We build motion platforms to order for test laboratories and training centres, one customer at a time. Several now want a large six-axis Stewart platform that moves equipment as earthquakes, vehicles and aircraft do.

1. Payload is 1,200 kg. Load frames change often; they take M16 bolts, spread over at least 0.9 × 1.8 m in the middle of the deck.
2. From one middle height, taken singly: ±450 mm in surge, sway and heave, and ±18° in roll, pitch and yaw. Fully loaded: 300 mm/s and 2 m/s² along each straight axis.
3. The deck is at least 3.4 m across. Parked, its highest point is no more than 1.8 m above the slab, so that fitters can load it from steps.
4. The base stands on a flat concrete slab within 5.5 × 5.5 m. Fitters must be able to walk on it when the machine is stopped.
5. Total mass is under 3 t. Every piece must pass a gate 4.5 m wide; the hall has a crane.
6. The only supply is three-phase 380 V, 50 Hz.
7. If power fails, the loaded deck stays where it is. Running into the end of travel must do no damage. Nobody rides, or stands inside the fence, while it moves.
8. It runs eight hours a day, 250 days a year, for five years, in a dusty hall. Wear parts in the drives must be changeable without lifting the deck off.
9. We expect to sell 20 a year. This is a middle-priced machine: cost matters, but not ahead of motion and service life.
10. We are a small special-machine builder. We have welding, painting, machining and sheet-metal work in house or close by, and regular suppliers for castings, forgings, plastics, profiles, heat treatment, grinding, plating, and standard drive and electrical parts.

---

**What six legs must reach**

Heave settles the stroke. I put the foot joints on a radius of 2000 mm in pairs 490 apart, and the head joints on 1545 in pairs 154 apart, with the two triangles turned 60°. With the deck level, every leg then spans 1568 mm horizontally. A leg 1840 mm long when closed, with 820 mm of travel, works between limit switches at 1880 and 2640. The head joints so stand √(1880² − 1568²) = 1037 to √(2640² − 1568²) = 2124 mm above the feet: 1087 mm of heave where the brief needs 900. On the same closed length, a 600 mm stroke gives only 806. A leg shortened by the same 220 mm would reach 900, but lie at 19° at its lower switch, and there carry three times its share of the weight.

I take 1600 mm as the middle height. From there heave is +523 and −563, surge and sway reach at least ±540, and 20° of roll, pitch or yaw keeps every leg between its switches.

Payload, deck and seats come to about 2,100 kg, or 20.6 kN. At the middle height a leg is 2240 long, so the mean leg force is 20.6/6 × 2240/1600 = 4.8 kN. It is uneven: I estimate 8.8 kN in the worst pose at rest. I rate each leg at 10 kN, with 18 kN peak.

**Getting the deck low**

Hydraulic cylinders would do the work, but they bring a power pack and pressure hoses to six swinging legs. A ball screw and servo motor run from the 380 V supply, and a brake holds them.

The motor could stand in line behind the screw. That adds at least its own 267 mm, and the parked deck then tops out at 2.05 m, over the limit. I fold the motor back beside the barrel, with a toothed belt one to one between them. Parked, the highest point is 133 + 962 + 512 = 1607 mm above the slab.

The screw is 40 × 10. At 1800 rpm it gives 300 mm/s, and 10 kN needs 10,000 × 0.010/(2π × 0.9) = 17.7 N m, against the motor's 19 N m at 2000 rpm. A lead of 5 mm would need 3600 rpm; a lead of 20 would need 35 N m.

Two angular-contact bearings take the thrust. With the rod in, the screw stands 898 mm beyond its nut, so a small bearing in an acetal sleeve steadies its tip inside the rod. The rod is C45 tube, 60 × 48, to pass over the screw. Even if the whole leg at 2660 mm were only as stiff as the rod, it would buckle at π² × 206,000 × 375,600/2660² = 108 kN, six times the peak.

The barrel is an aluminium extrusion with a honed 95 mm bore. Keyways, screw cores and the switch slot come with the section, and 120 barrels a year use about 130 m of it. Housings, cases and forks are milled from solid, since 120 of each a year don't call for patterns.

**Joints that swing far**

In heave alone a leg swings from 33° to 54°, and over all strokes the head joints roll from 7° to 85°. Ball-jointed rod ends allow far less, so all twelve joints are Hooke joints. Each has a cross shaft in two tapered roller bearings and a 30 mm pin in needle bearings. With the full 18 kN square to the shaft, the undercut of 49 mm, 106.5 mm from the pin, sees 18,000 × 106.5/(π × 49³/32) = 166 MPa nominal. I make the shaft from 42CrMo4 tempered to 900 MPa.

Two Hooke joints leave the leg no freedom to twist. If the rod turned with its nut on the screw to allow it, 30° would change the length by 10 × 30/360 = 0.83 mm. Two bronze keys therefore hold the rod, and a swivel on tapered bearings below the head fork takes the twist.

**A deck lighter than a plate**

The deck is an octagon, 3855 mm between its long sides and 4230 between its short ones. A bare 10 mm steel plate of that outline weighs about 1,050 kg before any stiffening. A welded space frame 400 mm deep, in bays of 510 and 440, I estimate at 720 kg with its pads and plate. It takes 420 tubes in S235, sawn to length and mitre. That is a lot of welding, but it needs only a saw and a jig.

Fifteen M16 bosses stand on the frame's nodes over 1020 × 2040 mm, so bolt loads go straight into the webs; eye bolts in the same threads lift the deck. The deck's centre lies 120 mm off the centre of its three seats. Payloads should therefore be centred over the seats, not over the octagon. The buyer has yet to agree to that; otherwise legs and frame must be recalculated for a load 120 mm off.

**Base and cables**

Assembled, the base is 4.84 × 4.70 m. Turned to its narrowest, 4.19 m, it would pass the gate, but as a second wide load of about a tonne. I split it into three 25 mm foot plates, tubes up to 3.82 m long and seven panels of 6 mm tread plate, screwed together on site. Each foot plate is levelled on three screws, grouted, and held by five M20 anchors. Their pull isn't calculated yet, and the buyer must tell us the slab's thickness and strength. The deck passes the gate whole, so I leave it in one piece and accept a wide load on the road.

Each leg has a power cable, an encoder cable and two thin switch leads. They hang in slack loops to sockets between the foot blocks. A welded well and duct under each foot plate keep the grout out and let the cabinet's cables in. No cable goes to the deck.

**Putting it up and looking after it**

The base goes down first, then the foot blocks and the six complete legs, propped. The seats are pinned to the legs, and the crane lowers the deck onto them. For a new belt the deck is parked on its lower buffers and one bent cover comes off; the belt passes out under the screw's pulley. Every joint has its own grease nipple.

**Against the brief**

- Fixings: fifteen M16 over 1020 × 2040, met.
- Payload: with 1,200 kg centred over the seats I estimate the frame's stress at under 30 MPa at rest; to be tested.
- Travel: at least ±520 mm and ±20°, met. At the tightest combination of strokes, with the buffers squeezed, the links clear each other by only 2.5 mm, which I want measured on the first machine; before that, the tolerances of base, legs and deck must be added up against it.
- Speed: slowest at the top of the heave range, 300 × 2581/2050 = 378 mm/s, met.
- Acceleration: to be tested. In heave from the worst pose, the worst leg needs about 19 N m for its load and 8 N m to spin up screw, pulleys and rotor. The motor must give 32 N m briefly to reach 18 kN, and its supplier has to confirm that. In surge and sway a tall payload loads the legs further: those forces have to be worked out once the buyer gives the height of its centre. Rotating inertia limits sharp earthquake shocks; which ones are needed is also a question for the buyer.
- Deck size 3855 mm and parked height 1607 mm: met.
- Base 4.84 × 4.70 m: met. Walking on it: to be tested at the panels' free edges, which spring several millimetres under a foot; if that proves unsafe, they need bearers underneath.
- Mass: I estimate 2.5 to 2.7 t without the control cabinet, which leaves 300 kg for it. Not shown until the cabinet is designed; to be weighed.
- Gate: the widest piece is the deck, which goes through square at 3855 mm, met.
- Supply: the motors are for 380 V three-phase. The cabinet with drives, controller and 24 V supply is still to be designed: missed. Its drives must give each leg 9 A, and 17 A at peak, and its circuits for braking, the stop and the gate's lock have to be worked out; the model leaves it off.
- Power failure: 8.8 kN turns the screw with 8,800 × 0.010/2π = 14 N m, and the brake holds 24, so a standing deck stays: met. A moving deck first runs on for some centimetres; to be tested. The brake holds through the one belt; if that breaks, the leg sinks. This is why nobody may go inside the fence until the deck is parked or secured. A rule alone won't keep a fitter out from under a raised deck, so the fence's gate gets a bolt that a spring holds shut and only current draws. The cabinet is to free it once the drives are off and all six legs rest on their lower buffers, each by its lower switch and its encoder together: the switch alone trips 40 mm too early, and a broken lead to it also reads as a leg that is down. From inside, a handle always opens the gate, which stops the drives. A deck that can't be driven down keeps the gate locked, and still needs a safe means of securing it from outside the fence: missed. What holds or lowers it when a drive, a brake or a belt has failed, and how the lock learns that it is secured, has to be worked out; the model has no such means.
- End of travel: the switches trip 40 mm before the lower buffer and 20 mm before the upper one. Stopping from full speed in 20 mm takes 0.3²/(2 × 0.02) = 2.25 m/s². To be tested, with the polyurethane buffers behind it. First I must calculate their force when a leg hits them at 300 mm/s with screw and rotor still turning.
- Life of 10,000 h: I estimate 45,000 h for the thrust bearings, at 5.3 kN and a mean 100 mm/s, without the belt's pull, which shortens it. The ball screw's life is to be confirmed by its supplier. Not shown yet, and due before release, are the life of the joint bearings and the fatigue of the deck's welds and the cross shafts' undercuts. Against dust the joints are sealed and each rod has a wiper; to be tested.
- Changing wear parts: belt and motor come off with the deck parked, met. For the screw, its bearings or the rod's bush the leg must be unpinned and taken out, with the deck propped; to be tested.
- Price: not costed. The deck's welding hours are the main risk.

design.py (build123d, millimetres) builds the pieces and their assembly, and ends with product, the parts list, where each made piece names the folder of its shop programs. Its other words: bodies: what moves as one, the first standing still; joins: how the copies of a body hold; joints: a tree, each at 0 in the pose drawn; stops: copies that meet at the end of a range; loops: pins that close a linkage; couples: gears, screws, belts and cables; cables: drawn only; order: each copy with the way it comes from, and how far; show: about six seconds of the product at work; carries: the load of its use; yearly: how many are made in a year; spec: the ratings, loads, sizes and flows of such a product; drives: what moves each axis; tools: tool points with their payload. Part 1 of 3:

FILE: design.py
"""Six-axis Stewart motion platform: a space-frame deck on six folded-back servo cylinders."""
import math

from build123d import *


# ---------------------------------------------------------------- layout of the axes
CORNERS = (90, 210, 330)
FOOT_R, FOOT_HALF = 2000, 245           # foot joints: radius, half the distance in a pair
HEAD_R, HEAD_HALF = 1545, 77            # head joints
LEG_MIN, STROKE = 1840, 820             # pin to pin retracted, and travel from buffer to buffer
POSE = (80, -45, 1635, -0.7, 0.2, 1.4)  # surge, sway, height of the head joints, roll, pitch, yaw
LEG_SPEED = 300                         # mm/s, at 1800 rpm of the motor
LEAD_IN = 0.5

# ---------------------------------------------------------------- screws, ISO 4762 and ISO 273
HEAD_D = {5: 8.5, 6: 10, 8: 13, 10: 16, 16: 24}
HEX_KEY = {5: 4, 6: 5, 8: 6, 10: 8, 16: 14}
PITCH = {5: 0.8, 6: 1, 8: 1.25, 10: 1.5, 16: 2}
CLEAR = {5: 5.5, 6: 6.6, 8: 9, 10: 11, 16: 17.5}
COUNTERBORE = {5: 10, 8: 14, 10: 18, 16: 26}
SUNK_HEAD, SUNK_KEY = 2.24, {6: 4, 10: 6}  # ISO 10642: the head is so many diameters across
NIPPLE_THREAD, NIPPLE_TAP, OIL_WAY = 8, 8, 3  # DIN 71412, M8 x 1
WASHER_M8 = (8.4, 16, 1.6)              # ISO 7089
DOWEL_D, DOWEL_L, DOWEL_OUT, DOWEL_HOLE = 12, 32, 14, 12.2  # pressed into the block, free in the plate

# ---------------------------------------------------------------- base
# The base travels in parts: on site the side tubes are screwed to the foot plates, and the joists to the tread
FRAME, FRAME_GAP = (80, 40, 6), 2       # rectangular tube under the tread
SIDE_R = FOOT_R / 2 + FOOT_HALF * math.cos(math.radians(30))
SIDE_HALF = FOOT_R * math.cos(math.radians(30)) - FOOT_HALF / 2  # from a side's middle to a foot joint
SIDE_LAP, FRAME_SCREWS, FRAME_SINK = 300, (45, 150, 255), 0.3  # beyond the foot joint; the heads lie below the plate's face
TIE_TUBE_R = 1700
BEARER_X, BEARER_Y = (-130, 140), (-2000, -1350)
TREAD_T = 6                             # the rolled tread pattern is left off
FLOOR_R, FLOOR_TIP = 1540, 2650
SEAM_Y, SEAM_X, SEAM_GAP, SEAM_SCREW = -320, 670, 2, 20
TONGUE_X, TONGUE_END = (-230, 420), -2050
CABLE_SLOT, CABLE_HOLE = (290, 180, 150, 40), ((305, -1640), 100)  # the slot is a notch at the tongue's seam: middle, width, depth, corner
SIDE_SCREWS, JOIST_SCREWS, REAR_JOIST_SCREWS, FRONT_JOIST_SCREWS, BEARER_SCREWS = (450, 1300), (450, 1100), (100, 1200), (-950, -550), (-1900, -1600, -1450)
TREAD_SINK = 6 * SUNK_HEAD
FOOT_T = 25
FOOT_OUTLINE = [(1375, 245), (1950, 245), (2020, 280), (2100, 280), (2325, 150), (2415, 150)]  # radius, half width
ANCHOR_D, ANCHORS = 24, [(2375, 0), (1450, 170), (1450, -170), (1820, 130), (1820, -130)]  # for M20 anchors
JACKS = [(2330, 0), (1550, 200), (1550, -200)]  # M16, for eye bolts, then for the screws that level the plate until it is grouted
BOSS, TIP_BOSS = (50, 12), (2590, 120)  # tube under each anchor hole and under the tread's tips
EARTH_R = 1800                          # M8 terminal for the protective earth
FOOT_TOP = FRAME[1] + FOOT_T
SOCKET_HALF = 40
SOCKETS = {"Power": (2085, 25, 23, 70), "Encoder": (2025, 20, 17, 52), "Switch": (1965, 16, 12, 42)}  # radius, panel thread, coupling thread, plug length
SOCKET_COLLAR, SOCKET_NOSE, SOCKET_SHANK = 5, 10, 12
SOCKET_R, SOCKET_PLATE, SOCKET_WINDOW, SOCKET_SCREWS = SOCKETS["Encoder"][0], (220, 150, 6), (170, 130, 15), (196, 110)
SOCKET_TOP = FOOT_T + SOCKET_PLATE[2]
# A well under the window and a duct from it are welded under the foot plate, and keep the grout out. The cabinet's cables lie under
# the tread's edge, come in through the duct, and plug into the lifted socket plate from below
WELL, WELL_T, WELL_BEND, WELL_GAP = (184, 224), 2, 2, 0.2  # outside; the gap is welded shut at each corner
WELL_FLOOR = [side - 2 * (WELL_T + WELL_BEND) for side in WELL]
DUCT, DUCT_L = (80, FRAME[1], WELL_T), 450
DUCT_R, DUCT_ANGLE = 2222, 30           # where it crosses the plate's middle: it passes between the side tubes' ends and beside the tip's anchor
EARTH_NOTCH = (35, 8)                   # in the socket plate: the earth lead comes up out of the well

# ---------------------------------------------------------------- Hooke joints, from the pin along the cross shaft
EYE_R, EYE_W, EYE_BAND, EYE_END, NECK_D, FLAT_END = 34, 44, 14, 30, 58, 62  # the eye lies between the cheeks
PIN_D, PIN_PLAY, PIN_HEAD, PIN_TAIL = 30, 0.03, (38, 4), 6
PIN_CLIP = (28.6, 40, 1.5)              # DIN 471 30: groove, outside, thickness
KEEPER_X, KEEPER_FLAT, KEEPER_L = 33, (13.5, 10), 20  # a set screw in one cheek keeps the pin from turning
NEEDLE, NEEDLE_GAP = (PIN_D, 37, 18), 5  # two HK3018-RS, seals outward, greased between them through the pin
EYE_BORE, NEEDLE_FREE = NEEDLE[1] - 0.02, NEEDLE[1] + 0.05  # N6; the drawn cup is oversize until this press fit closes it
THRUST_WASHER, WASHER_SEAT, WASHER_SINK = (31, 46.5, 2), 47, 0.5
TAPER, TAPER_CUP = (50, 80, 20), (15.5, 67, 75)  # two 32010 back to back; the cup's width and bores
JOURNAL_D, SLIDING_D = TAPER[0] + 0.02, TAPER[0] - 0.01  # ground: m6 at the front, h5 where the nut sets the rear cone
UNDERCUT_R, UNDERCUT = 1.5, 1           # rounds the root of a ground shoulder: radius, and less in diameter
CUP_SHOULDER, CAGE_ROOM, SHAFT_PASSAGE = 72, 4, 52
SEAL, NECK_LEAD = (NECK_D, 72, 8), (1, 3)  # its lip faces outward, and slides on over this chamfer of the neck
CAP_D, CAP_T, CAP_SPIGOT, CAP_LIP, CAP_PCD = 108, 12, 3, 3, 94
END_CAP_T = 6                           # screwed on, with a relief valve in its middle
BLOCK_FACE, CUP_Z = 101, (125, 260)     # the cups' backs
CONE_Z = (CUP_Z[0] - TAPER[2], CUP_Z[1] + TAPER[2])
CROSS_NUT, SWIVEL_NUT, SCREW_NUT = (50, 68, 61, 14), (30, 44, 38, 11), (30, 45, 38, 7)  # GUK 10, GUK 6, KM6: thread, outside, face, width
CROSS_END, FINE_PITCH = CONE_Z[1] + CROSS_NUT[3] + 2, 1.5
BLOCK_W, BLOCK_H, BLOCK_L, BLOCK_AXIS, BLOCK_SINK = 140, 130, 200, 68, 12
BLOCK_BOLTS = [(x, z) for x in (-53, 53) for z in (35, 178)]
BLOCK_DOWELS = [(-45, 120), (45, 120)]
SEAT_W, SEAT_H, SEAT_L, SEAT_AXIS, SEAT_SINK = 300, 110, 215, 55, 13
SEAT_CORNER = 18                        # the front corners are cut back for the swivels
SEAT_BOLTS = [(-132, 35), (0, 35), (132, 35), (-132, 95), (132, 95), (-132, 195), (0, 195), (132, 195)]
SEAT_DOWELS = [(-120, 145), (120, 145)]
SEAT_EYE, EYE_BOLT_L = (0, 110), 28     # M16: the seat hangs on an eye bolt while it is pinned
BLOCK_NIPPLE, NIPPLE_SINK = 90, 14      # a sunk nipple feeds both bearings of a shaft: old grease leaves by the seal and by the relief valve
BLOCK_EDGE = 2
FORK_W, FORK_D, FORK_ROOT = 90, 70, 11
FORK_GAP = EYE_W + 2 * (THRUST_WASHER[2] - WASHER_SINK) + 0.4
FOOT_FORK_L, FOOT_FORK_SLOT, FORK_SCREWS = 69, 46, (66, 44)
HEAD_FORK_L, HEAD_FORK_SLOT, FORK_EDGE = 100, 76, 6  # the chamfers clear the seat with the buffers squeezed
SWIVEL, SWIVEL_CUP, SWIVEL_CUP_Z = (30, 55, 17), (13, 44, 51), (115, 123)  # two 32006 back to back
SWIVEL_CONE_Z = (SWIVEL_CUP_Z[0] - SWIVEL[2], SWIVEL_CUP_Z[1] + SWIVEL[2])
SWIVEL_L, SWIVEL_SPIGOT, SPIGOT_PLAY, SWIVEL_ROOM, SWIVEL_SCREWS, SWIVEL_SEAL = 49, (61, 3), 0.04, (48, 17), (70, 50), (40, SWIVEL[1], 7)

# ---------------------------------------------------------------- servo cylinder, from the foot pin along the leg
REAR_Z, CASE_Z, HOUSING_Z, BARREL_Z, FRONT_Z = 66, 112, 186, 255, 1350
MOTOR_Y = 144                           # centre distance of a 544-8M belt on 32 teeth
CASE_W, CASE_BACK, CASE_END, CASE_WALL, CASE_CORNER = 146, 65, 222, 18, 8
SCREW_ROOM, MOTOR_ROOM, ROOM_CORNER = 106, 128, 11
REAR_SCREWS, REAR_BOSS, REAR_SINK = (126, 90), 2, 10
TUNNEL_W, TUNNEL_Z = 100, 86            # the belt and a key pass under the screw's pulley
COVER_T, COVER_BEND, COVER_LIP, COVER_SCREWS = 2, 2, 28, [(x, y) for x in (-66, 66) for y in (80, 214)]
BELT_ADJUST, JACK_Z, JACK_TAP = 6, 12, 12  # a jack screw in the housing pushes the motor out
HOUSING_W, HOUSING_CORNER, HOUSING_SPIGOT, HOUSING_RELIEF, SCREW_PASSAGE = 116, 14, 5, 9, 44
SCREW_BEARING = (30, 72, 19)            # two 7306-B-2RS, opposed
SCREW_SEAL = (40, 62, 7)                # keeps the screw's grease from the bearings and the belt
RING_D, RING_T, RING_SPIGOT, RING_PCD = 102, 12, 5, 88
RING_DRAW = 1                           # the ring seats on the bearings, never on the housing: the pair may be 0.5 short
RING_Z = HOUSING_Z - RING_DRAW
BEARING_Z = RING_Z + RING_SPIGOT
BARREL_W, BARREL_CORNER, BARREL_BORE, TIE_PITCH, TIE_DEPTH = 110, 14, 95, 84, 26
SPIGOT_D = BARREL_BORE - 0.1            # the bore is honed, and both ends are faced square to it
KEYWAY, FLUTE = (16.3, 51.5), (34, 2, 1)
SWITCH_SLOT, SLOT_ROOM = (2.8, 4), (6, 3.2)  # T-slot: its lips hold the switches' clips and the upper switch's lead
NIPPLE_Z, VENT_Z, VENT_THREAD, PORT_Y, OIL_HOLE = 1340, 1080, 10, 24, 4
FRONT_T, FRONT_SPIGOT, NOSE_D, NOSE_H = 30, 29, 80, 8
ROD_D, ROD_BORE, ROD_THREAD, ROD_END_THREAD, ROD_PITCH = 60, 48, 22, (50, 44), 2
ROD_GROUND = ROD_D - 0.2                # leaves room for the chrome, and for the bush closing as it is pressed in
ROD_REGISTER = ROD_GROUND + 0.04        # the carrier's bore, which centres the rod's unplated foot
BREATHER_D, BREATHER_UP = 6, 8          # a cross hole just above the carrier lets the rod's bore breathe into the barrel; it never reaches the bush
BUSH = (ROD_D, 70, 45)
WIPER = (ROD_GROUND, 70, 7)
LOWER_BUFFER, UPPER_BUFFER, BUFFER_SINK = (52, 82, 60), (65, 84, 50), 10
BUFFER_PLATE, BUFFER_PLATE_SINK, BUFFER_PLATE_HOLE = (44, 94, 12), 8.5, 8.4
SCREW_D, SCREW_LEAD, SCREW_TOP, SHAFT_D = 40, 10, 1290, 24
NUT_D, NUT_L, NUT_FLANGE, NUT_PCD = 63, 93, (93, 70, 14), 78  # DIN 69051 form B
BUFFER_TOP = BARREL_Z + HOUSING_SPIGOT - BUFFER_SINK + LOWER_BUFFER[2]
NUT_Z = BUFFER_TOP + BUFFER_PLATE[2]
CARRIER_Z = NUT_Z + NUT_FLANGE[2]
CARRIER_L = FRONT_Z - FRONT_SPIGOT + BUFFER_SINK - UPPER_BUFFER[2] - STROKE - CARRIER_Z
CARRIER_D, CARRIER_BORE, CARRIER_SEAT = 94, 44, 87
# With the rod run in, a plugged port in the barrel faces the carrier's nipple; a groove leads on to the nut and to both keyways
LUBE_Z, LUBE_FLOOR, LUBE_RECESS, LUBE_GROOVE, LUBE_BLEED, LUBE_PLUG = 42, 31, 12, (67, 6), 2, (10, 8)
BAND, BAND_Z = (SPIGOT_D - 3, SPIGOT_D, 25), 8
KEY, KEY_Z, KEY_FLOOR, KEY_SINK = (50, 16, 10), 75, 41, 5.5  # DIN 6885 A
# The magnet is a bar, longer than the 65 mm from the lower switch to the squeezed buffer: a switch stays open all through its overtravel
MAGNET, MAGNET_Z, MAGNET_REACH = (80, 10, 5), 78, 8  # a switch trips so far ahead of the bar's end
MAGNET_POCKET, MAGNET_FLOOR = (MAGNET[0] + 6, MAGNET[1] + 0.4, 3), CARRIER_D / 2 - MAGNET[2] - LEAD_IN
SWITCH_EARLY = (40, 20)                 # room to brake from full speed before the lower and the upper buffer
TIP_BEARING, TIP_CLIP, TIP_SLEEVE, TIP_FLOOR = (15, 35, 11), (14.3, 21, 1), (47.6, 17, 30), 3  # 6202
TIP_HOLES = (3, 41.5, 6)                # diameter, circle, count: the air in the rod passes the sleeve
ROD_END_Z, ROD_END_D, ROD_END_COLLAR, ROD_END_FLATS = 250, 58, (74, 30), (65, 20)
ROD_L = LEG_MIN - ROD_END_Z - CARRIER_Z - CARRIER_SEAT
BREATHER_Z = CARRIER_L - CARRIER_SEAT + BREATHER_UP
MOTOR_D, MOTOR_L, MOTOR_FLANGE, MOTOR_PILOT, MOTOR_PCD, MOTOR_SHAFT = 142, 255, (140, 20), 110, 145, 60
MOTOR_COVER, TERMINAL_BOX, GLAND_X, GLAND_Y, GLAND_L = (146, 12), (84, 118, 105), 20, 98, 22
ROTOR, ROTOR_COLLAR, BRAKE_SEAM = (76, 140), (30, 5), 175
RATING_PLATE, RATING_PLATE_Z = (45, 45, 1), 228  # raised on the side of the brake housing
PULLEY_TEETH, PULLEY_D, PULLEY_FLANGE, PULLEY_W, PULLEY_Z = 32, 80.1, 87, 38, 121
HUB_D, HUB_Z = 40, HOUSING_Z - ROTOR_COLLAR[1]  # both hubs stop on shoulders at this height, which lines the pulleys up
BELT_W, BELT_T, CLAMP_D, CLAMP_L, CLAMP_GRIP = 30, 2.6, 50, 34, 0.04

# ---------------------------------------------------------------- deck, from the plane of the head joints
DECK_TURN, DECK_SHIFT = -30, 120
BAY, OUTER_BAY = 510, 440
LOWER_Z, DECK_TOP = 80, 480
RIM, CHORD, OUTRIGGER, LOWER_CHORD, RING, WEB = (40, 25, 2), (25, 25, 2.5), (50, 25, 2.5), (30, 30, 3), (60, 30, 3), (20, 20, 2)
HEAVY_CHORD, HEAVY_LOWER_CHORD = (*CHORD[:2], 3), (*LOWER_CHORD[:2], 4)  # the chords that run through have thicker walls
POST, POST_LEAN = (*WEB[:2], 3), 140    # two posts lead each side pad's load straight up to the upper nodes
RIM_CORNER, RING_CORNER = 1047, 782     # half the long sides, inside
WEB_OFFSET, BRACE_GAP = 30, 4
PAD_T, PAD_LAP = LOWER_Z - SEAT_AXIS, 25
PAYLOAD_PLATE, PAYLOAD_X = (1250, 2500, 5), 70
PAYLOAD_BOSS = (16, 50, EYE_BOLT_L + 4)  # welded on the nodes: M16 for the load's bolts, and deep enough to seat the DIN 580 eye bolts that lift the deck
UPPER_LINES = [-2 * BAY - 2 * OUTER_BAY, -2 * BAY - OUTER_BAY, *(k * BAY for k in range(-2, 3)), 2 * BAY + OUTER_BAY, 2 * BAY + 2 * OUTER_BAY]
LOWER_LINES = [-1.5 * BAY - 2 * OUTER_BAY, -1.5 * BAY - OUTER_BAY, *((k + 0.5) * BAY for k in range(-2, 2)), 1.5 * BAY + OUTER_BAY, 1.5 * BAY + 2 * OUTER_BAY]
PAYLOAD_NODES = [(x, y) for x in (-BAY, 0, BAY) for y in UPPER_LINES[2:-2]]
RIM_IN, RING_IN = UPPER_LINES[-1] - CHORD[0] / 2, LOWER_LINES[-1] - LOWER_CHORD[0] / 2
WEB_FOOT, WEB_RISE = LOWER_Z + LOWER_CHORD[1], DECK_TOP - CHORD[1] - LOWER_Z - LOWER_CHORD[1]

UP = (Align.CENTER, Align.CENTER, Align.MIN)
DOWN = (Align.CENTER, Align.CENTER, Align.MAX)


# ================================================================ sketches and patterns
def tan(degrees):
    return math.tan(math.radians(degrees))


def polar(radius, across, angle, z=0):
    return Vector(radius, across, z).rotate(Axis.Z, angle)


def grid(pitch_x, pitch_y):
    return [(sx * pitch_x / 2, sy * pitch_y / 2) for sx, sy in ((1, 1), (-1, 1), (-1, -1), (1, -1))]


def circle_of(pcd, angles=(45, 135, 225, 315), at=(0, 0)):
    return [(at[0] + pcd / 2 * math.cos(math.radians(a)), at[1] + pcd / 2 * math.sin(math.radians(a))) for a in angles]


def half_section(points):
    """The (radius, z) outline of a turned piece."""
    return Face(Wire.make_polygon([(r, 0, z) for r, z in points]))


def tube_section(size):
    width, height, wall = size
    with BuildSketch(mode=Mode.PRIVATE) as section:
        Rectangle(width, height)
        Rectangle(width - 2 * wall, height - 2 * wall, mode=Mode.SUBTRACT)
    return section.sketch


def bore_lead_in(d, z):
    """A double cone that breaks the mouth of a bore at z."""
    return half_section([(0, z - LEAD_IN), (d / 2, z - LEAD_IN), (d / 2 + LEAD_IN, z), (d / 2, z + LEAD_IN), (0, z + LEAD_IN)])


def hole_section(d, depth, tapped=True):
    """A blind hole from z = 0 down: tapped or reamed to depth, drilled further, ending in the drill's point."""
    drill, deeper = (d - PITCH[d], depth + 4 * PITCH[d]) if tapped else (d - 0.3, depth + 3)
    return half_section([(0, 0), (d / 2, 0), (d / 2, -depth), (drill / 2, -depth), (drill / 2, -deeper), (0, -deeper - drill / 2 / tan(59))])


def blind_hole(d, depth, tapped=True):
    with BuildPart(mode=Mode.PRIVATE) as hole:
        revolve(hole_section(d, depth, tapped), Axis.Z)
    return hole.part


def grease_hole(depth):
    """From z = 0 down: tapped for a nipple, and drilled on to depth."""
    r, core = NIPPLE_THREAD / 2, (NIPPLE_THREAD - 1) / 2
    with BuildPart(mode=Mode.PRIVATE) as hole:
        revolve(half_section([(0, 0), (r, 0), (r, -NIPPLE_TAP), (core, -NIPPLE_TAP), (core, -depth), (0, -depth - core / tan(59))]), Axis.Z)
    return hole.part


def lead_in(d):
    with BuildPart(mode=Mode.PRIVATE) as cone:
        revolve(bore_lead_in(d, 0), Axis.Z)
    return cone.part


def facing(point, normal):
    return Plane(point, z_dir=normal).location


# ================================================================ sawn tubes: section, length on the axis, mitre at each end, bevel
def sawn_tube(size, length, start=0.0, end=0.0, bevel=0.0, holes=(), bolts=()):
    """Along z about its middle; the wall at +y is tapped M6 at holes (x, z), and M10 at bolts (z)."""
    with BuildPart() as tube:
        extrude(tube_section(size), length / 2 + 2 * size[0], both=True)
        split(bisect_by=Plane((0, 0, -length / 2), z_dir=(-tan(start), -tan(bevel), 1)), keep=Keep.TOP)
        split(bisect_by=Plane((0, 0, length / 2), z_dir=(-tan(end), -tan(bevel), 1)), keep=Keep.BOTTOM)
        if holes:
            with Locations(*[facing((x, size[1] / 2, z), (0, 1, 0)) for x, z in holes]):
                Cylinder(3, size[2] + 1, align=DOWN, mode=Mode.SUBTRACT)
        if bolts:
            with Locations(*[facing((0, size[1] / 2, z), (0, 1, 0)) for z in bolts]):
                Cylinder(5, size[2] + 1, align=DOWN, mode=Mode.SUBTRACT)
    return tube.part


def ring_sides(size, inside, corner):
    """The long and the short side of a mitred octagon, from its inside sizes."""
    more = size[0] * tan(22.5)
    return (size, 2 * corner + more, -22.5, 22.5), (size, (inside - corner) * math.sqrt(2) + more, -22.5, 22.5)


def brace_angle(span, side):
    """A brace lands on two chords that are span apart, in opposite corners of a bay that is side long."""
    room = side - 2 * BRACE_GAP
    return math.degrees(math.atan2(room, span) - math.asin(WEB[0] / math.hypot(span, room)))


def brace_cut(span, side):
    angle = brace_angle(span, side)
    return WEB, span / math.cos(math.radians(angle)), angle, angle


def web_plane(along, across):
    """A web rises from one arm of a lower node to one arm of an upper node; two of its faces lie along those arms."""
    run = Vector(along - 2 * WEB_OFFSET, across, WEB_RISE)
    way = run.normalized()
    return Plane((WEB_OFFSET + run.X / 2, run.Y / 2, run.Z / 2), Vector(1, 0, 0) - way * way.X, way), run.length


def web_cut(along, across):
    plane, length = web_plane(along, across)
    mitre, bevel = (math.degrees(math.atan(-axis.Z / plane.z_dir.Z)) for axis in (plane.x_dir, plane.y_dir))
    return WEB, length, mitre, mitre, bevel


def side_half(radius):
    """Half the length of a tube that lies between two side tubes at that radius."""
    return (SIDE_R - FRAME[0] / 2 - FRAME_GAP - radius / 2) / math.cos(math.radians(30))


HALF, NEAR = BAY / 2, OUTER_BAY - BAY / 2
UPPER_BAYS = (BAY - CHORD[0], OUTER_BAY - CHORD[0])
LOWER_BAYS = (BAY - LOWER_CHORD[0], OUTER_BAY - LOWER_CHORD[0])
FRONT_JOIST_Y = (-SIDE_R + FRAME[0] / 2 + FRAME_GAP, SEAM_Y - FRAME[0] / 2 - FRAME_GAP)
REAR_JOIST_Y = (SEAM_Y + FRAME[0] / 2 + FRAME_GAP, TIE_TUBE_R - FRAME[0] / 2 - FRAME_GAP)
POST_RISE = DECK_TOP - CHORD[1] - LOWER_Z
POST_ANGLE = math.degrees(math.atan2(POST_LEAN, POST_RISE))
BOTH = (-1, 1)
DUCT_MOUTH = Vector(SOCKET_R + WELL_FLOOR[0] / 2, (SOCKET_R + WELL_FLOOR[0] / 2 - DUCT_R) * tan(DUCT_ANGLE))


def joist_cut(ends, screws, offsets):
    return FRAME, ends[1] - ends[0], 0, 0, 0, [(x, y - sum(ends) / 2) for y in screws for x in offsets]


TUBES = {
    "Side tube": (FRAME, 2 * (SIDE_HALF + SIDE_LAP), 0, 0, 0, [(0, s * z) for z in SIDE_SCREWS for s in BOTH], [s * (SIDE_HALF + z) for z in FRAME_SCREWS for s in BOTH]),
    "Tie tube": (FRAME, 2 * side_half(TIE_TUBE_R), 30, -30),
    "Cross joist": (FRAME, 2 * side_half(SEAM_Y), 30, -30, 0, [(x * SEAM_SCREW, s * z) for z in JOIST_SCREWS for s in BOTH for x in BOTH]),
    "Rear joist": joist_cut(REAR_JOIST_Y, REAR_JOIST_SCREWS, (-SEAM_SCREW, SEAM_SCREW)),
    "Front joist": joist_cut(FRONT_JOIST_Y, FRONT_JOIST_SCREWS, (-SEAM_SCREW, SEAM_SCREW)),
    "Tongue bearer": joist_cut(BEARER_Y, BEARER_SCREWS, (0,)),
    "Cable duct": (DUCT, DUCT_L, DUCT_ANGLE),
    "Long rim": ring_sides(RIM, RIM_IN, RIM_CORNER)[0],
    "Short rim": ring_sides(RIM, RIM_IN, RIM_CORNER)[1],
    "Upper girder": (CHORD, 2 * (RIM_IN + RIM_CORNER - UPPER_LINES[-2]), 45, -45),
    "Upper chord": (HEAVY_CHORD, 2 * UPPER_LINES[-2] - CHORD[0]),
    "Long upper strut": (CHORD, UPPER_BAYS[0]),
    "Short upper strut": (CHORD, UPPER_BAYS[1]),
    "Outrigger": (OUTRIGGER, UPPER_BAYS[1]),
    "Upper middle brace": brace_cut(UPPER_BAYS[0], UPPER_BAYS[0]),
    "Upper side brace": brace_cut(*UPPER_BAYS),
    "Upper corner brace": brace_cut(UPPER_BAYS[1], UPPER_BAYS[1]),
    "Rim brace": brace_cut(BAY - OUTRIGGER[0], UPPER_BAYS[1]),
    "Long ring tube": ring_sides(RING, RING_IN, RING_CORNER)[0],
    "Short ring tube": ring_sides(RING, RING_IN, RING_CORNER)[1],
    "Lower girder": (LOWER_CHORD, 2 * (RING_IN + RING_CORNER - LOWER_LINES[-2]), 45, -45),
    "Lower chord": (HEAVY_LOWER_CHORD, 2 * RING_IN),
    "Long lower strut": (LOWER_CHORD, LOWER_BAYS[0]),
    "Short lower strut": (LOWER_CHORD, LOWER_BAYS[1]),
    "Lower middle brace": brace_cut(LOWER_BAYS[0], LOWER_BAYS[0]),
    "Lower side brace": brace_cut(*LOWER_BAYS),
    "Lower corner brace": brace_cut(LOWER_BAYS[1], LOWER_BAYS[1]),
    "Long web": web_cut(HALF, HALF),
    "Steep web": web_cut(HALF, NEAR),
    "Leaning web": web_cut(NEAR, HALF),
    "Short web": web_cut(NEAR, NEAR),
    "Pad post": (POST, math.hypot(POST_LEAN, POST_RISE), POST_ANGLE, POST_ANGLE),
}


def make_side_tube():
    return sawn_tube(*TUBES["Side tube"])


def make_tie_tube():
    return sawn_tube(*TUBES["Tie tube"])


def make_cross_joist():
    return sawn_tube(*TUBES["Cross joist"])


def make_rear_joist():
    return sawn_tube(*TUBES["Rear joist"])


def make_front_joist():
    return sawn_tube(*TUBES["Front joist"])


def make_tongue_bearer():
    return sawn_tube(*TUBES["Tongue bearer"])


def make_cable_duct():
    return sawn_tube(*TUBES["Cable duct"])


def make_long_rim():
    return sawn_tube(*TUBES["Long rim"])


def make_short_rim():
    return sawn_tube(*TUBES["Short rim"])


def make_upper_girder():
    return sawn_tube(*TUBES["Upper girder"])


def make_upper_chord():
    return sawn_tube(*TUBES["Upper chord"])


def make_long_upper_strut():
    return sawn_tube(*TUBES["Long upper strut"])


def make_short_upper_strut():
    return sawn_tube(*TUBES["Short upper strut"])


def make_outrigger():
    return sawn_tube(*TUBES["Outrigger"])


def make_upper_middle_brace():
    return sawn_tube(*TUBES["Upper middle brace"])


def make_upper_side_brace():
    return sawn_tube(*TUBES["Upper side brace"])


def make_upper_corner_brace():
    return sawn_tube(*TUBES["Upper corner brace"])


def make_rim_brace():
    return sawn_tube(*TUBES["Rim brace"])


def make_long_ring_tube():
    return sawn_tube(*TUBES["Long ring tube"])


def make_short_ring_tube():
    return sawn_tube(*TUBES["Short ring tube"])


def make_lower_girder():
    return sawn_tube(*TUBES["Lower girder"])


def make_lower_chord():
    return sawn_tube(*TUBES["Lower chord"])


def make_long_lower_strut():
    return sawn_tube(*TUBES["Long lower strut"])


def make_short_lower_strut():
    return sawn_tube(*TUBES["Short lower strut"])


def make_lower_middle_brace():
    return sawn_tube(*TUBES["Lower middle brace"])


def make_lower_side_brace():
    return sawn_tube(*TUBES["Lower side brace"])


def make_lower_corner_brace():
    return sawn_tube(*TUBES["Lower corner brace"])


def make_long_web():
    return sawn_tube(*TUBES["Long web"])


def make_steep_web():
    return sawn_tube(*TUBES["Steep web"])


def make_leaning_web():
    return sawn_tube(*TUBES["Leaning web"])


def make_short_web():
    return sawn_tube(*TUBES["Short web"])


def make_pad_post():
    return sawn_tube(*TUBES["Pad post"])


# ================================================================ places of the tubes
def lying(x, y, z, heading):
    """A level tube whose length runs toward heading - 90 and whose +x side faces heading."""
    return Plane((x, y, z), polar(1, 0, heading), polar(1, 0, heading - 90)).location


def round_about(radius, z, angles):
    return [lying(*polar(radius, 0, a, z), a) for a in angles]


def frame_places():
    z = FRAME[1] / 2
    return {
        "Side tube": round_about(SIDE_R, z, [a + 180 for a in CORNERS]),
        "Tie tube": round_about(TIE_TUBE_R, z, CORNERS),
        "Cross joist": [lying(0, SEAM_Y, z, 90)],
        "Rear joist": [lying(0, sum(REAR_JOIST_Y) / 2, z, 180)],
        "Front joist": [lying(s * SEAM_X, sum(FRONT_JOIST_Y) / 2, z, 180) for s in (-1, 0, 1)],
        "Tongue bearer": [lying(x, sum(BEARER_Y) / 2, z, 180) for x in BEARER_X],
        "Cable duct": [Rot(0, 0, a) * Pos(DUCT_MOUTH) * Rot(0, 0, DUCT_ANGLE) * lying(DUCT_L / 2, 0, z, 90) for a in CORNERS],
    }


def bays(lines):
    """The whole bays of an octagonal grid: index and middle each way, and how many bays from the edge they lie."""
    count = len(lines) - 1
    spans = [(k, (lines[k] + lines[k + 1]) / 2, min(k, count - 1 - k)) for k in range(count)]
    return [(u, v) for u in spans for v in spans if u[2] + v[2] >= 2]


def brace_place(name, x, y, z, rising, turned):
    """The brace runs corner to corner; turned: it lands on the chords that run along x."""
    flip = Rot(180, 0, 0) if rising == turned else Location()
    return Pos(x, y, z) * Rot(0, 0, 90 * turned) * flip * lying(0, 0, 0, 90 + TUBES[name][2])


def truss_places():
    places = {name: [] for name in TUBES if name not in frame_places()}
    sides, chamfers = range(0, 360, 90), range(45, 360, 90)

    z, lines = LOWER_Z + LOWER_CHORD[1] / 2, LOWER_LINES
    places["Long ring tube"] = round_about(RING_IN + RING[0] / 2, z, sides)
    places["Short ring tube"] = round_about((RING_IN + RING_CORNER) / math.sqrt(2) + RING[0] / 2, z, chamfers)
    places["Lower girder"] = round_about(lines[-2], z, (0, 180))
    places["Lower chord"] = [lying(x, 0, z, 0) for x in lines[2:-2]]
    for k, (a, b) in enumerate(zip(lines, lines[1:])):
        rows = lines[2:-2] if k in (0, len(lines) - 2) else lines[1:-1]
        places["Long lower strut" if b - a == BAY else "Short lower strut"] += [lying((a + b) / 2, y, z, 90) for y in rows]
    for (i, x, in_x), (j, y, in_y) in bays(lines):
        name = f"Lower {('corner', 'side', 'middle')[(in_x > 1) + (in_y > 1)]} brace"
        places[name].append(brace_place(name, x, y, z, (i + j) % 2 == 0, in_x < 2 <= in_y))

    for (i, _, _), (j, _, _) in bays(UPPER_LINES):
        x, y = lines[i], lines[j]
        runs = (UPPER_LINES[i + 1] - x, UPPER_LINES[j + 1] - y, x - UPPER_LINES[i], y - UPPER_LINES[j])
        for k in range(4):
            along, across = runs[k], runs[(k + 1) % 4]
            name = {(HALF, HALF): "Long web", (HALF, NEAR): "Steep web", (NEAR, HALF): "Leaning web", (NEAR, NEAR): "Short web"}[along, across]
            places[name].append(Pos(x, y, WEB_FOOT) * Rot(0, 0, 90 * k) * web_plane(along, across)[0].location)

    for node, lean in [(s * UPPER_LINES[k], s * lean) for s in BOTH for k, lean in ((-3, POST_LEAN), (-2, -POST_LEAN))]:
        places["Pad post"].append(Plane((BAY, node + lean / 2, LOWER_Z + POST_RISE / 2), (0, -POST_RISE / lean, -1), (0, -lean, POST_RISE)).location)

    z, lines = DECK_TOP - CHORD[1] / 2, UPPER_LINES
    places["Long rim"] = round_about(RIM_IN + RIM[0] / 2, z, sides)
    places["Short rim"] = round_about((RIM_IN + RIM_CORNER) / math.sqrt(2) + RIM[0] / 2, z, chamfers)
    places["Upper girder"] = round_about(lines[-2], z, (0, 180))
    places["Upper chord"] = [lying(x, 0, z, 0) for x in lines[2:-2]] + round_about(lines[-2], z, (90, 270))
    for a, b in zip(lines[1:-2], lines[2:-1]):
        places["Long upper strut" if b - a == BAY else "Short upper strut"] += [lying((a + b) / 2, y, z, 90) for y in lines[2:-2]]
    places["Outrigger"] = [Rot(0, 0, a) * lying(lines[-1] - OUTER_BAY / 2, y, z, 90) for a in sides for y in lines[2:-2]]
    for (i, x, in_x), (j, y, in_y) in bays(lines):
        name = f"Upper {('corner', 'side', 'middle')[(in_x > 1) + (in_y > 1)]} brace" if in_x and in_y else "Rim brace"
        places[name].append(brace_place(name, x, y, z, (i + j) % 2 == 0, in_x < 2 <= in_y))
    return places


# ================================================================ plates of base and deck
def foot_outline(grow=0):
    with BuildSketch(mode=Mode.PRIVATE) as outline:
        Polygon(*[(r, -w) for r, w in FOOT_OUTLINE], *FOOT_OUTLINE[::-1], align=None)
        if grow:
            offset(amount=grow, kind=Kind.INTERSECTION)
    return outline.sketch


def under_block(spots):
    """Spots (x, z) of both foot blocks, on the foot plate."""
    return [(Vector(FOOT_R, s * FOOT_HALF) + polar(BLOCK_FACE + z, x, -30 * s)) for s in BOTH for x, z in spots]


def under_seat(spots, angle):
    """Spots (x, z) of a head seat, on the deck's grid."""
    return [polar(HEAD_R - BLOCK_FACE - z, x, angle) - Vector(DECK_SHIFT, 0) for x, z in spots]


def tread_screws():
    """Where the frame is tapped for the tread panels."""
    return [(place * Pos(x, FRAME[1] / 2, z)).position for name, places in frame_places().items() for place in places for x, z in (*TUBES[name], (), (), (), ())[5] or ()]


def panel_outline(x0, x1, y0, y1):
    """The part of the floor between those seams."""
    tip = (FLOOR_R - FLOOR_TIP / 2) / math.cos(math.radians(30))
    with BuildSketch(mode=Mode.PRIVATE) as outline:
        Polygon(*[tuple(polar(FLOOR_TIP, s * tip, a))[:2] for a in CORNERS for s in BOTH], align=None)
        with Locations((CABLE_SLOT[0], -FLOOR_R)):
            RectangleRounded(CABLE_SLOT[1], 2 * CABLE_SLOT[2], CABLE_SLOT[3], mode=Mode.SUBTRACT)
        with Locations((TONGUE_X[0], TONGUE_END)):
            Rectangle(TONGUE_X[1] - TONGUE_X[0], -TONGUE_END - FLOOR_R - SEAM_GAP, align=Align.MIN)
        for angle in CORNERS:
            add(foot_outline(SEAM_GAP).rotate(Axis.Z, angle), mode=Mode.SUBTRACT)
        with Locations(CABLE_HOLE[0]):
            Circle(CABLE_HOLE[1] / 2, mode=Mode.SUBTRACT)
        with Locations(((x0 + x1) / 2, (y0 + y1) / 2)):
            Rectangle(x1 - x0 - SEAM_GAP, y1 - y0 - SEAM_GAP, mode=Mode.INTERSECT)
    return outline.sketch


FAR = 2 * FLOOR_TIP
PANELS = {
    "Left front panel": (-FAR, -SEAM_X, -FAR, SEAM_Y), "Right front panel": (SEAM_X, FAR, -FAR, SEAM_Y), "Tongue panel": (-SEAM_X, SEAM_X, -FAR, -FLOOR_R),
    "Left middle panel": (-SEAM_X, 0, -FLOOR_R - SEAM_GAP, SEAM_Y), "Right middle panel": (0, SEAM_X, -FLOOR_R - SEAM_GAP, SEAM_Y),
    "Left rear panel": (-FAR, 0, SEAM_Y, FAR), "Right rear panel": (0, FAR, SEAM_Y, FAR),
}


def panel_screws(name):
    x0, x1, y0, y1 = PANELS[name]
    return [(p.X, p.Y) for p in tread_screws() if x0 < p.X < x1 and y0 < p.Y < y1]


def tread_panel(name):
    with BuildPart() as panel:
        extrude(panel_outline(*PANELS[name]), TREAD_T, dir=(0, 0, 1))
        with Locations(*[(x, y, TREAD_T) for x, y in panel_screws(name)]):
            CounterSinkHole(CLEAR[6] / 2, TREAD_SINK / 2, counter_sink_angle=90)
    return panel.part


def make_left_front_panel():
    return tread_panel("Left front panel")


def make_left_middle_panel():
    return tread_panel("Left middle panel")


def make_right_middle_panel():
    return tread_panel("Right middle panel")


def make_tongue_panel():
    return tread_panel("Tongue panel")


def make_right_front_panel():
    return tread_panel("Right front panel")


def make_left_rear_panel():
    return tread_panel("Left rear panel")


def make_right_rear_panel():
    return tread_panel("Right rear panel")


FRAME_BOLTS = [(0, z - BLOCK_FACE) for z in FRAME_SCREWS]
SOCKET_PLATE_SCREWS = [(SOCKET_R + x, y) for x, y in grid(*SOCKET_SCREWS)]


def foot_blank():
    with BuildSketch(mode=Mode.PRIVATE) as blank:
        add(foot_outline())
        with Locations((SOCKET_R, 0)):
            RectangleRounded(*SOCKET_WINDOW, mode=Mode.SUBTRACT)
    return blank.sketch


def make_foot_plate():
    with BuildPart() as plate:
        extrude(foot_blank(), FOOT_T, dir=(0, 0, 1))
        with Locations(*ANCHORS):
            Hole(ANCHOR_D / 2)
        with Locations(*under_block(BLOCK_BOLTS), *JACKS):
            Hole(16 / 2)
        with Locations(*under_block(BLOCK_DOWELS)):
            Hole(DOWEL_HOLE / 2)
        with Locations(*[(p.X, p.Y, FOOT_T) for p in under_block(FRAME_BOLTS)]):
            CounterSinkHole(CLEAR[10] / 2, 10 * SUNK_HEAD / 2 + FRAME_SINK, counter_sink_angle=90)
        with Locations(*[(x, y, FOOT_T) for x, y in SOCKET_PLATE_SCREWS]):
            add(blind_hole(6, 12), mode=Mode.SUBTRACT)
        with Locations((EARTH_R, 0)):
            Hole(8 / 2)
    return plate.part


def socket_blank():
    with BuildSketch(mode=Mode.PRIVATE) as blank:
        with Locations((SOCKET_R, 0)):
            RectangleRounded(*SOCKET_PLATE[:2], 10)
        with Locations(*SOCKET_PLATE_SCREWS):
            Circle(CLEAR[6] / 2, mode=Mode.SUBTRACT)
        with Locations((SOCKET_R - SOCKET_PLATE[0] / 2, 0)):
            SlotOverall(2 * EARTH_NOTCH[0], EARTH_NOTCH[1], mode=Mode.SUBTRACT)
    return blank.sketch


def make_socket_plate():
    with BuildPart() as plate:
        extrude(socket_blank(), SOCKET_PLATE[2])
        for radius, thread, _, _ in SOCKETS.values():
            with Locations(*[(radius, s * SOCKET_HALF) for s in BOTH]):
                Hole(thread / 2)
    return plate.part


WELL_X, WELL_Y = (side / 2 for side in WELL_FLOOR)
WELL_OPENING = DUCT_MOUTH.Y + DUCT[0] / 2 / math.cos(math.radians(DUCT_ANGLE)) + (WELL_T + WELL_BEND) * tan(DUCT_ANGLE) + WELL_GAP
# Each wall: the way that it faces, how far out its bend begins, and its ends. The outer one stops short of the duct.
WELL_WALLS = [(0, WELL_X, WELL_OPENING, WELL_Y), (90, WELL_Y, -WELL_X, WELL_X), (180, WELL_X, -WELL_Y, WELL_Y), (270, WELL_Y, -WELL_X, WELL_X)]
WELL_RISE = FRAME[1] - WELL_T - WELL_BEND


def wall_ends(start, end):
    """Above its bend, a wall of the well reaches on into the corners."""
    reach = WELL_BEND - WELL_GAP
    return start - reach * (start == -end), end + reach


def make_socket_well():
    outer = WELL_T + WELL_BEND
    with BuildPart() as well:
        Box(*WELL_FLOOR, WELL_T, align=UP)
        for angle, out, start, end in WELL_WALLS:
            with BuildSketch(Plane(polar(out, start, angle, outer), polar(1, 0, angle), polar(0, -1, angle))):
                Circle(outer)
                Circle(WELL_BEND, mode=Mode.SUBTRACT)
                Rectangle(outer, outer, align=(Align.MIN, Align.MAX), mode=Mode.INTERSECT)
            extrude(amount=start - end)
            first, last = wall_ends(start, end)
            with Locations(Rot(0, 0, angle) * Pos(out + WELL_BEND, first, outer)):
                Box(WELL_T, last - first, WELL_RISE, align=Align.MIN)
    return well.part


def make_floor_boss():
    return make_ring(BOSS[0] - 2 * BOSS[1], BOSS[0], FRAME[1])


def end_pad_outline():
    """Spans four nodes of the ring's end bay, notched for the forks."""
    out, back, side, notch = -LOWER_LINES[-1] - PAD_LAP, -LOWER_LINES[-2] + PAD_LAP, HALF + PAD_LAP, under_seat([(0, -PAD_LAP)], 180)[0].X
    return [(back, -side), (back, side), (out, side), (out, HALF - PAD_LAP), (notch, SEAT_W / 2 + PAD_LAP), (notch, -SEAT_W / 2 - PAD_LAP), (out, PAD_LAP - HALF), (out, -side)]


def side_pad_outline():
    """Spans four nodes of a side bay and reaches out over the seat."""
    near, far, top = HALF - PAD_LAP, LOWER_LINES[-3] + PAD_LAP, LOWER_LINES[-2] + PAD_LAP
    tip, heel = under_seat([(SEAT_W / 2 + PAD_LAP, -2 * PAD_LAP), (-SEAT_W / 2 - 1.5 * PAD_LAP, -2 * PAD_LAP)], 60)
    return [(near, far - 2 * PAD_LAP), (far, far - 2 * PAD_LAP), (far, heel.Y), (tip.X, tip.Y), (near, top)]


def deck_pad(outline, angle):
    with BuildPart() as pad:
        with BuildSketch():
            Polygon(*outline, align=None)
        extrude(amount=PAD_T, dir=(0, 0, 1))
        with Locations(*under_seat(SEAT_BOLTS, angle)):
            Hole(16 / 2)
        with Locations(*under_seat(SEAT_DOWELS, angle)):
            Hole(DOWEL_HOLE / 2)
    return pad.part


def make_end_pad():
    return deck_pad(end_pad_outline(), 180)


def make_side_pad():
    return deck_pad(side_pad_outline(), 60)


def make_payload_plate():
    with BuildPart() as plate:
        with BuildSketch():
            RectangleRounded(*PAYLOAD_PLATE[:2], 10)
            with Locations(*[(x - PAYLOAD_X, y) for x, y in PAYLOAD_NODES]):
                Circle(PAYLOAD_BOSS[1] / 2 + 0.5, mode=Mode.SUBTRACT)
        extrude(amount=PAYLOAD_PLATE[2])
    return plate.part


def make_payload_boss():
    return make_ring(*PAYLOAD_BOSS)


# ================================================================ Hooke joints
def seat_depths(length):
    """How deep the front and the rear cup lie in a block."""
    return CUP_Z[0] - BLOCK_FACE, BLOCK_FACE + length - CUP_Z[1]


def bearing_block(width, height, length, axis, sink, bores, bolts, dowels, eyes=(), corner=0):
    """The front face lies at z = 0, the mounting face at y = -axis."""
    top = height - axis
    with BuildPart() as block:
        with Locations((0, -axis, 0)):
            Box(width, height, length, align=(Align.CENTER, Align.MIN, Align.MIN))
        chamfer(block.faces().sort_by(Axis.Y)[-1].edges(), BLOCK_EDGE)
        if corner:
            with Locations(*[facing((s * (width - corner) / 2, 0, corner / 2), (s, 0, -1)) for s in BOTH]):
                Box(2 * height, 2 * height, corner, align=UP, mode=Mode.SUBTRACT)
        for z, out, depth in zip((0, length), BOTH, seat_depths(length)):
            with Locations(*[facing((x, 0, z), (0, 0, out)) for x in bores]):
                Cylinder(TAPER[1] / 2, depth, align=DOWN, mode=Mode.SUBTRACT)  # H7 seat
                Cylinder(CUP_SHOULDER / 2, depth + CAGE_ROOM, align=DOWN, mode=Mode.SUBTRACT)
                add(lead_in(TAPER[1]), mode=Mode.SUBTRACT)
                with Locations(*circle_of(CAP_PCD)):
                    add(blind_hole(6, 15), mode=Mode.SUBTRACT)
        with Locations(*[(x, 0, 0) for x in bores]):
            Cylinder(SHAFT_PASSAGE / 2, length, align=UP, mode=Mode.SUBTRACT)
            with Locations(facing((0, top - NIPPLE_SINK, BLOCK_NIPPLE), (0, 1, 0))):
                Cylinder(COUNTERBORE[16] / 2, NIPPLE_SINK, align=UP, mode=Mode.SUBTRACT)
                add(grease_hole(top - NIPPLE_SINK), mode=Mode.SUBTRACT)
        with Locations(*[facing((x, top, z), (0, 1, 0)) for x, z in bolts]):
            CounterBoreHole(CLEAR[16] / 2, COUNTERBORE[16] / 2, sink)
        with Locations(*[facing((x, -axis, z), (0, -1, 0)) for x, z in dowels]):
            add(blind_hole(DOWEL_D, DOWEL_OUT + 2, tapped=False), mode=Mode.SUBTRACT)
        for x, z in eyes:
            with Locations(facing((x, -axis, z), (0, -1, 0))):
                add(blind_hole(16, EYE_BOLT_L), mode=Mode.SUBTRACT)
    return block.part


FOOT_BLOCK = (BLOCK_W, BLOCK_H, BLOCK_L, BLOCK_AXIS, BLOCK_SINK, (0,), BLOCK_BOLTS, BLOCK_DOWELS)
HEAD_SEAT = (SEAT_W, SEAT_H, SEAT_L, SEAT_AXIS, SEAT_SINK, (-HEAD_HALF, HEAD_HALF), SEAT_BOLTS, SEAT_DOWELS, [SEAT_EYE], SEAT_CORNER)


def make_foot_block():
    return bearing_block(*FOOT_BLOCK)


def make_head_seat():
    return bearing_block(*HEAD_SEAT)


EYE_PROFILE = [(EYE_R + EYE_BAND - EYE_END, -EYE_END), (EYE_R, -EYE_BAND), (EYE_R, EYE_BAND), (NECK_D / 2, EYE_BAND + EYE_R - NECK_D / 2)]
CROSS_RELIEF = (TAPER[0] - 2.3, CONE_Z[1] - 3.5, CONE_Z[1] - 0.5)  # diameter, from, to
JOURNAL_END = CUP_Z[0] + 1
NECK_END = [(NECK_D / 2, CONE_Z[0] - NECK_LEAD[1]), (NECK_D / 2 - NECK_LEAD[0], CONE_Z[0])]


def undercut_section(root, z):
    """A round-bottomed groove at the foot of the shoulder at z."""
    with BuildSketch(Plane.XZ, mode=Mode.PRIVATE) as section:
        with Locations((root / 2 + UNDERCUT_R, z + UNDERCUT_R)):
            Circle(UNDERCUT_R)
    return section.sketch


def make_cross_shaft():  # from bar that is bought quenched and tempered to 900 MPa
    journal, sliding, thread, root = JOURNAL_D / 2, SLIDING_D / 2, TAPER[0] / 2, (TAPER[0] - UNDERCUT) / 2 + UNDERCUT_R
    with BuildPart() as shaft:
        revolve(half_section([(0, -EYE_END), *EYE_PROFILE, *NECK_END, (root, CONE_Z[0]), (journal, CONE_Z[0] + 1), (journal, JOURNAL_END), (sliding, JOURNAL_END + 1),
                              (sliding, CROSS_RELIEF[1]), (thread, CROSS_RELIEF[2]), (thread, CROSS_END - 1.2), (thread - 1.2, CROSS_END), (0, CROSS_END)]), Axis.Z)
        revolve(undercut_section(TAPER[0] - UNDERCUT, CONE_Z[0]), Axis.Z, mode=Mode.SUBTRACT)
        revolve(groove_section(*CROSS_RELIEF), Axis.Z, mode=Mode.SUBTRACT)
        with Locations(*[Plane((s * EYE_W / 2, 0, 0), (0, 0, 1), (s, 0, 0)).location for s in BOTH]):
            Box(2 * FLAT_END, 2 * EYE_R, EYE_R, align=UP, mode=Mode.SUBTRACT)
            Cylinder(WASHER_SEAT / 2, WASHER_SINK, align=DOWN, mode=Mode.SUBTRACT)
            with Locations((0, 0, -WASHER_SINK)):
                add(lead_in(EYE_BORE), mode=Mode.SUBTRACT)
        Cylinder(EYE_BORE / 2, 2 * EYE_R, rotation=(0, 90, 0), mode=Mode.SUBTRACT)
    return shaft.part

def groove_section(root, z0, z1, reach=10):
    """A turned groove; a negative reach cuts it into a bore."""
    return half_section([(root / 2, z0), (root / 2 + reach, z0), (root / 2 + reach, z1), (root / 2, z1)])


def flange_profile(d, thickness, spigot_d, spigot):
    """Outside of a flange whose spigot points to +z from z = 0."""
    r, s, c = d / 2, spigot_d / 2, LEAD_IN
    return [(r - c, -thickness), (r, c - thickness), (r, -c), (r - c, 0), (s, 0), (s, spigot - c), (s - c, spigot)]


CAP_SPIGOT_D = TAPER[1] - 0.06
CAP_OUTSIDE = flange_profile(CAP_D, CAP_T, CAP_SPIGOT_D, CAP_SPIGOT)
CAP_INSIDE = [(SEAL[1] / 2 + LEAD_IN, CAP_SPIGOT), (SEAL[1] / 2, CAP_SPIGOT - LEAD_IN), (SEAL[1] / 2, CAP_LIP - CAP_T), (NECK_D / 2 + 2, CAP_LIP - CAP_T), (NECK_D / 2 + 2, -CAP_T)]


def make_joint_cap():
    with BuildPart() as cap:
        revolve(half_section(CAP_OUTSIDE + CAP_INSIDE), Axis.Z)
        with Locations(*circle_of(CAP_PCD)):
            Hole(CLEAR[6] / 2)
    return cap.part


END_CAP_OUTSIDE = flange_profile(CAP_D, END_CAP_T, CAP_SPIGOT_D, CAP_SPIGOT)


def make_end_cap():
    with BuildPart() as cap:
        revolve(half_section([(0, -END_CAP_T), *END_CAP_OUTSIDE, (0, CAP_SPIGOT)]), Axis.Z)
        Hole(NIPPLE_THREAD / 2)
        with Locations(*circle_of(CAP_PCD)):
            Hole(CLEAR[6] / 2)
    return cap.part


def sleeve_profile(bore, outside, length):
    i, o, c = bore / 2, outside / 2, LEAD_IN
    return [(o - c, 0), (o, c), (o, length - c), (o - c, length), (i + c, length), (i, length - c), (i, c), (i + c, 0)]


PIN_L = FORK_W + PIN_TAIL
PIN_GROOVE = (PIN_CLIP[0], FORK_W + 0.2, FORK_W + 0.2 + PIN_CLIP[2] + 0.1)
PIN_FLATS = [FORK_W / 2 + s * KEEPER_X for s in BOTH]  # one for each way round
PIN_DRILLED = PIN_HEAD[1] + FORK_W / 2 + OIL_WAY


def make_joint_pin():
    r, head, root = (PIN_D - PIN_PLAY) / 2, PIN_HEAD[0] / 2, (PIN_D - UNDERCUT) / 2 + UNDERCUT_R
    with BuildPart() as pin:
        revolve(half_section([(0, -PIN_HEAD[1]), (head - 1, -PIN_HEAD[1]), (head, 1 - PIN_HEAD[1]), (head, 0), (root, 0), (r, 1), (r, PIN_L - 1), (r - 1, PIN_L), (0, PIN_L)]), Axis.Z)
        revolve(groove_section(*PIN_GROOVE), Axis.Z, mode=Mode.SUBTRACT)
        revolve(undercut_section(PIN_D - UNDERCUT, 0), Axis.Z, mode=Mode.SUBTRACT)
        with Locations(*[(KEEPER_FLAT[0], 0, z) for z in PIN_FLATS]):
            Box(r, PIN_D, KEEPER_FLAT[1], align=(Align.MIN, Align.CENTER, Align.CENTER), mode=Mode.SUBTRACT)
        with Locations(facing((0, 0, -PIN_HEAD[1]), (0, 0, -1))):
            add(grease_hole(PIN_DRILLED), mode=Mode.SUBTRACT)
        with Locations(facing((0, 0, FORK_W / 2), (1, 0, 0))):
            Cylinder(OIL_WAY / 2, PIN_D, align=UP, mode=Mode.SUBTRACT)
    return pin.part


def make_thrust_washer():
    return make_ring(*THRUST_WASHER)


def fork_blank(length, slot, edge=0):
    """The pin lies along x; the base is at z = length."""
    with BuildPart(mode=Mode.PRIVATE) as fork:
        with BuildSketch(Plane.YZ):
            Circle(FORK_D / 2)
            Rectangle(FORK_D, length, align=(Align.CENTER, Align.MIN))
        extrude(amount=FORK_W / 2, both=True)
        if edge:
            chamfer([rim for cheek in fork.faces().filter_by(Axis.X) for rim in cheek.edges().sort_by(Axis.Z)[:-1]], edge)
        with BuildSketch(Plane.XZ):
            RectangleRounded(FORK_GAP, 2 * slot, FORK_ROOT)
            Rectangle(FORK_GAP, FORK_D, align=(Align.CENTER, Align.MAX))
        extrude(amount=FORK_D, both=True, mode=Mode.SUBTRACT)
        Cylinder(PIN_D / 2, FORK_W, rotation=(0, 90, 0), mode=Mode.SUBTRACT)
        with Locations(*[facing((s * FORK_W / 2, 0, 0), (s, 0, 0)) for s in BOTH]):
            add(lead_in(PIN_D), mode=Mode.SUBTRACT)
        with Locations(facing((KEEPER_X, 0, 0), (0, 1, 0))):
            Cylinder(8 / 2, FORK_D, align=UP, mode=Mode.SUBTRACT)
    return fork.part


def make_foot_fork():
    with BuildPart() as fork:
        add(fork_blank(FOOT_FORK_L, FOOT_FORK_SLOT))
        with Locations(*[(x, y, FOOT_FORK_L) for x, y in grid(*FORK_SCREWS)]):
            add(blind_hole(10, 20), mode=Mode.SUBTRACT)
    return fork.part


def make_head_fork():
    with BuildPart() as fork:
        add(fork_blank(HEAD_FORK_L, HEAD_FORK_SLOT, FORK_EDGE))
        with Locations((0, 0, HEAD_FORK_L)):  # pilot for the swivel housing, and room for its nut
            Cylinder(SWIVEL_SPIGOT[0] / 2, SWIVEL_SPIGOT[1] + LEAD_IN, align=DOWN, mode=Mode.SUBTRACT)
            Cylinder(SWIVEL_ROOM[0] / 2, SWIVEL_ROOM[1], align=DOWN, mode=Mode.SUBTRACT)
            add(lead_in(SWIVEL_SPIGOT[0]), mode=Mode.SUBTRACT)
            with Locations(*grid(*SWIVEL_SCREWS)):
                add(blind_hole(6, 14), mode=Mode.SUBTRACT)
    return fork.part


SWIVEL_SHOULDER = [z - HEAD_FORK_L for z in SWIVEL_CUP_Z]
SWIVEL_NIPPLE, SWIVEL_DRILLED = sum(SWIVEL_SHOULDER) / 2, NIPPLE_TAP + 4


def make_swivel_housing():
    with BuildPart() as housing:
        with BuildSketch():
            Rectangle(FORK_W, FORK_D)
            chamfer(vertices(), FORK_EDGE)
        extrude(amount=SWIVEL_L)
        Cylinder((SWIVEL_SPIGOT[0] - SPIGOT_PLAY) / 2, SWIVEL_SPIGOT[1], align=DOWN)
        chamfer(housing.faces().sort_by(Axis.Z)[0].edges(), LEAD_IN)
        Hole(SWIVEL_ROOM[0] / 2)
        for z, out, shoulder in zip((-SWIVEL_SPIGOT[1], SWIVEL_L), BOTH, SWIVEL_SHOULDER):
            with Locations(facing((0, 0, z), (0, 0, out))):
                Cylinder(SWIVEL[1] / 2, abs(z - shoulder), align=DOWN, mode=Mode.SUBTRACT)  # H7 seat
                add(lead_in(SWIVEL[1]), mode=Mode.SUBTRACT)
        with Locations(*grid(*SWIVEL_SCREWS)):
            Hole(CLEAR[6] / 2)
        with Locations(facing((FORK_W / 2, 0, SWIVEL_NIPPLE), (1, 0, 0))):
            add(grease_hole(SWIVEL_DRILLED), mode=Mode.SUBTRACT)
            Cylinder(OIL_WAY / 2, FORK_W / 2, align=DOWN, mode=Mode.SUBTRACT)
    return housing.part


# ================================================================ servo cylinder
CASE_H, HOUSING_H, BARREL_L = HOUSING_Z - CASE_Z, BARREL_Z - HOUSING_Z, FRONT_Z - BARREL_Z
REAR_T, FORK_RECESS = CASE_Z - REAR_Z, FOOT_FORK_L - REAR_Z
MOTOR_SCREWS = circle_of(MOTOR_PCD, at=(0, MOTOR_Y))
RING_SCREWS = circle_of(RING_PCD)
NUT_SCREWS = circle_of(NUT_PCD, (45, 75, 105, 135, 225, 255, 285, 315))
TIES = grid(TIE_PITCH, TIE_PITCH)
SIDE_PORTS = [(VENT_Z, VENT_THREAD), (CARRIER_Z + LUBE_Z, LUBE_PLUG[0])]


def make_rear_plate():
    with BuildPart() as plate:
        with BuildSketch():
            RectangleRounded(CASE_W, 2 * CASE_BACK, CASE_CORNER)
        extrude(amount=REAR_T)
        with BuildSketch(Plane.XY.offset(REAR_T)):  # pilot in the case
            with Locations((0, CASE_BACK)):
                RectangleRounded(SCREW_ROOM - 0.2, SCREW_ROOM - 0.2 + 2 * CASE_BACK, ROOM_CORNER + 1)
            Rectangle(CASE_W, 2 * CASE_BACK, mode=Mode.INTERSECT)
        extrude(amount=REAR_BOSS)
        with BuildSketch(Plane.XY.offset(TUNNEL_Z - REAR_Z)):
            with Locations((0, CASE_BACK)):
                RectangleRounded(TUNNEL_W, TUNNEL_W + 2 * CASE_BACK, ROOM_CORNER)
        extrude(amount=REAR_T, mode=Mode.SUBTRACT)
        Box(CASE_W, FORK_D + 0.2, FORK_RECESS, align=UP, mode=Mode.SUBTRACT)  # clocks the fork
        with Locations(*[(x, y, TUNNEL_Z - REAR_Z) for x, y in grid(*FORK_SCREWS)]):
            CounterBoreHole(CLEAR[10] / 2, COUNTERBORE[10] / 2, REAR_SINK)
        with Locations(*grid(*REAR_SCREWS)):
            Hole(CLEAR[10] / 2)
    return plate.part
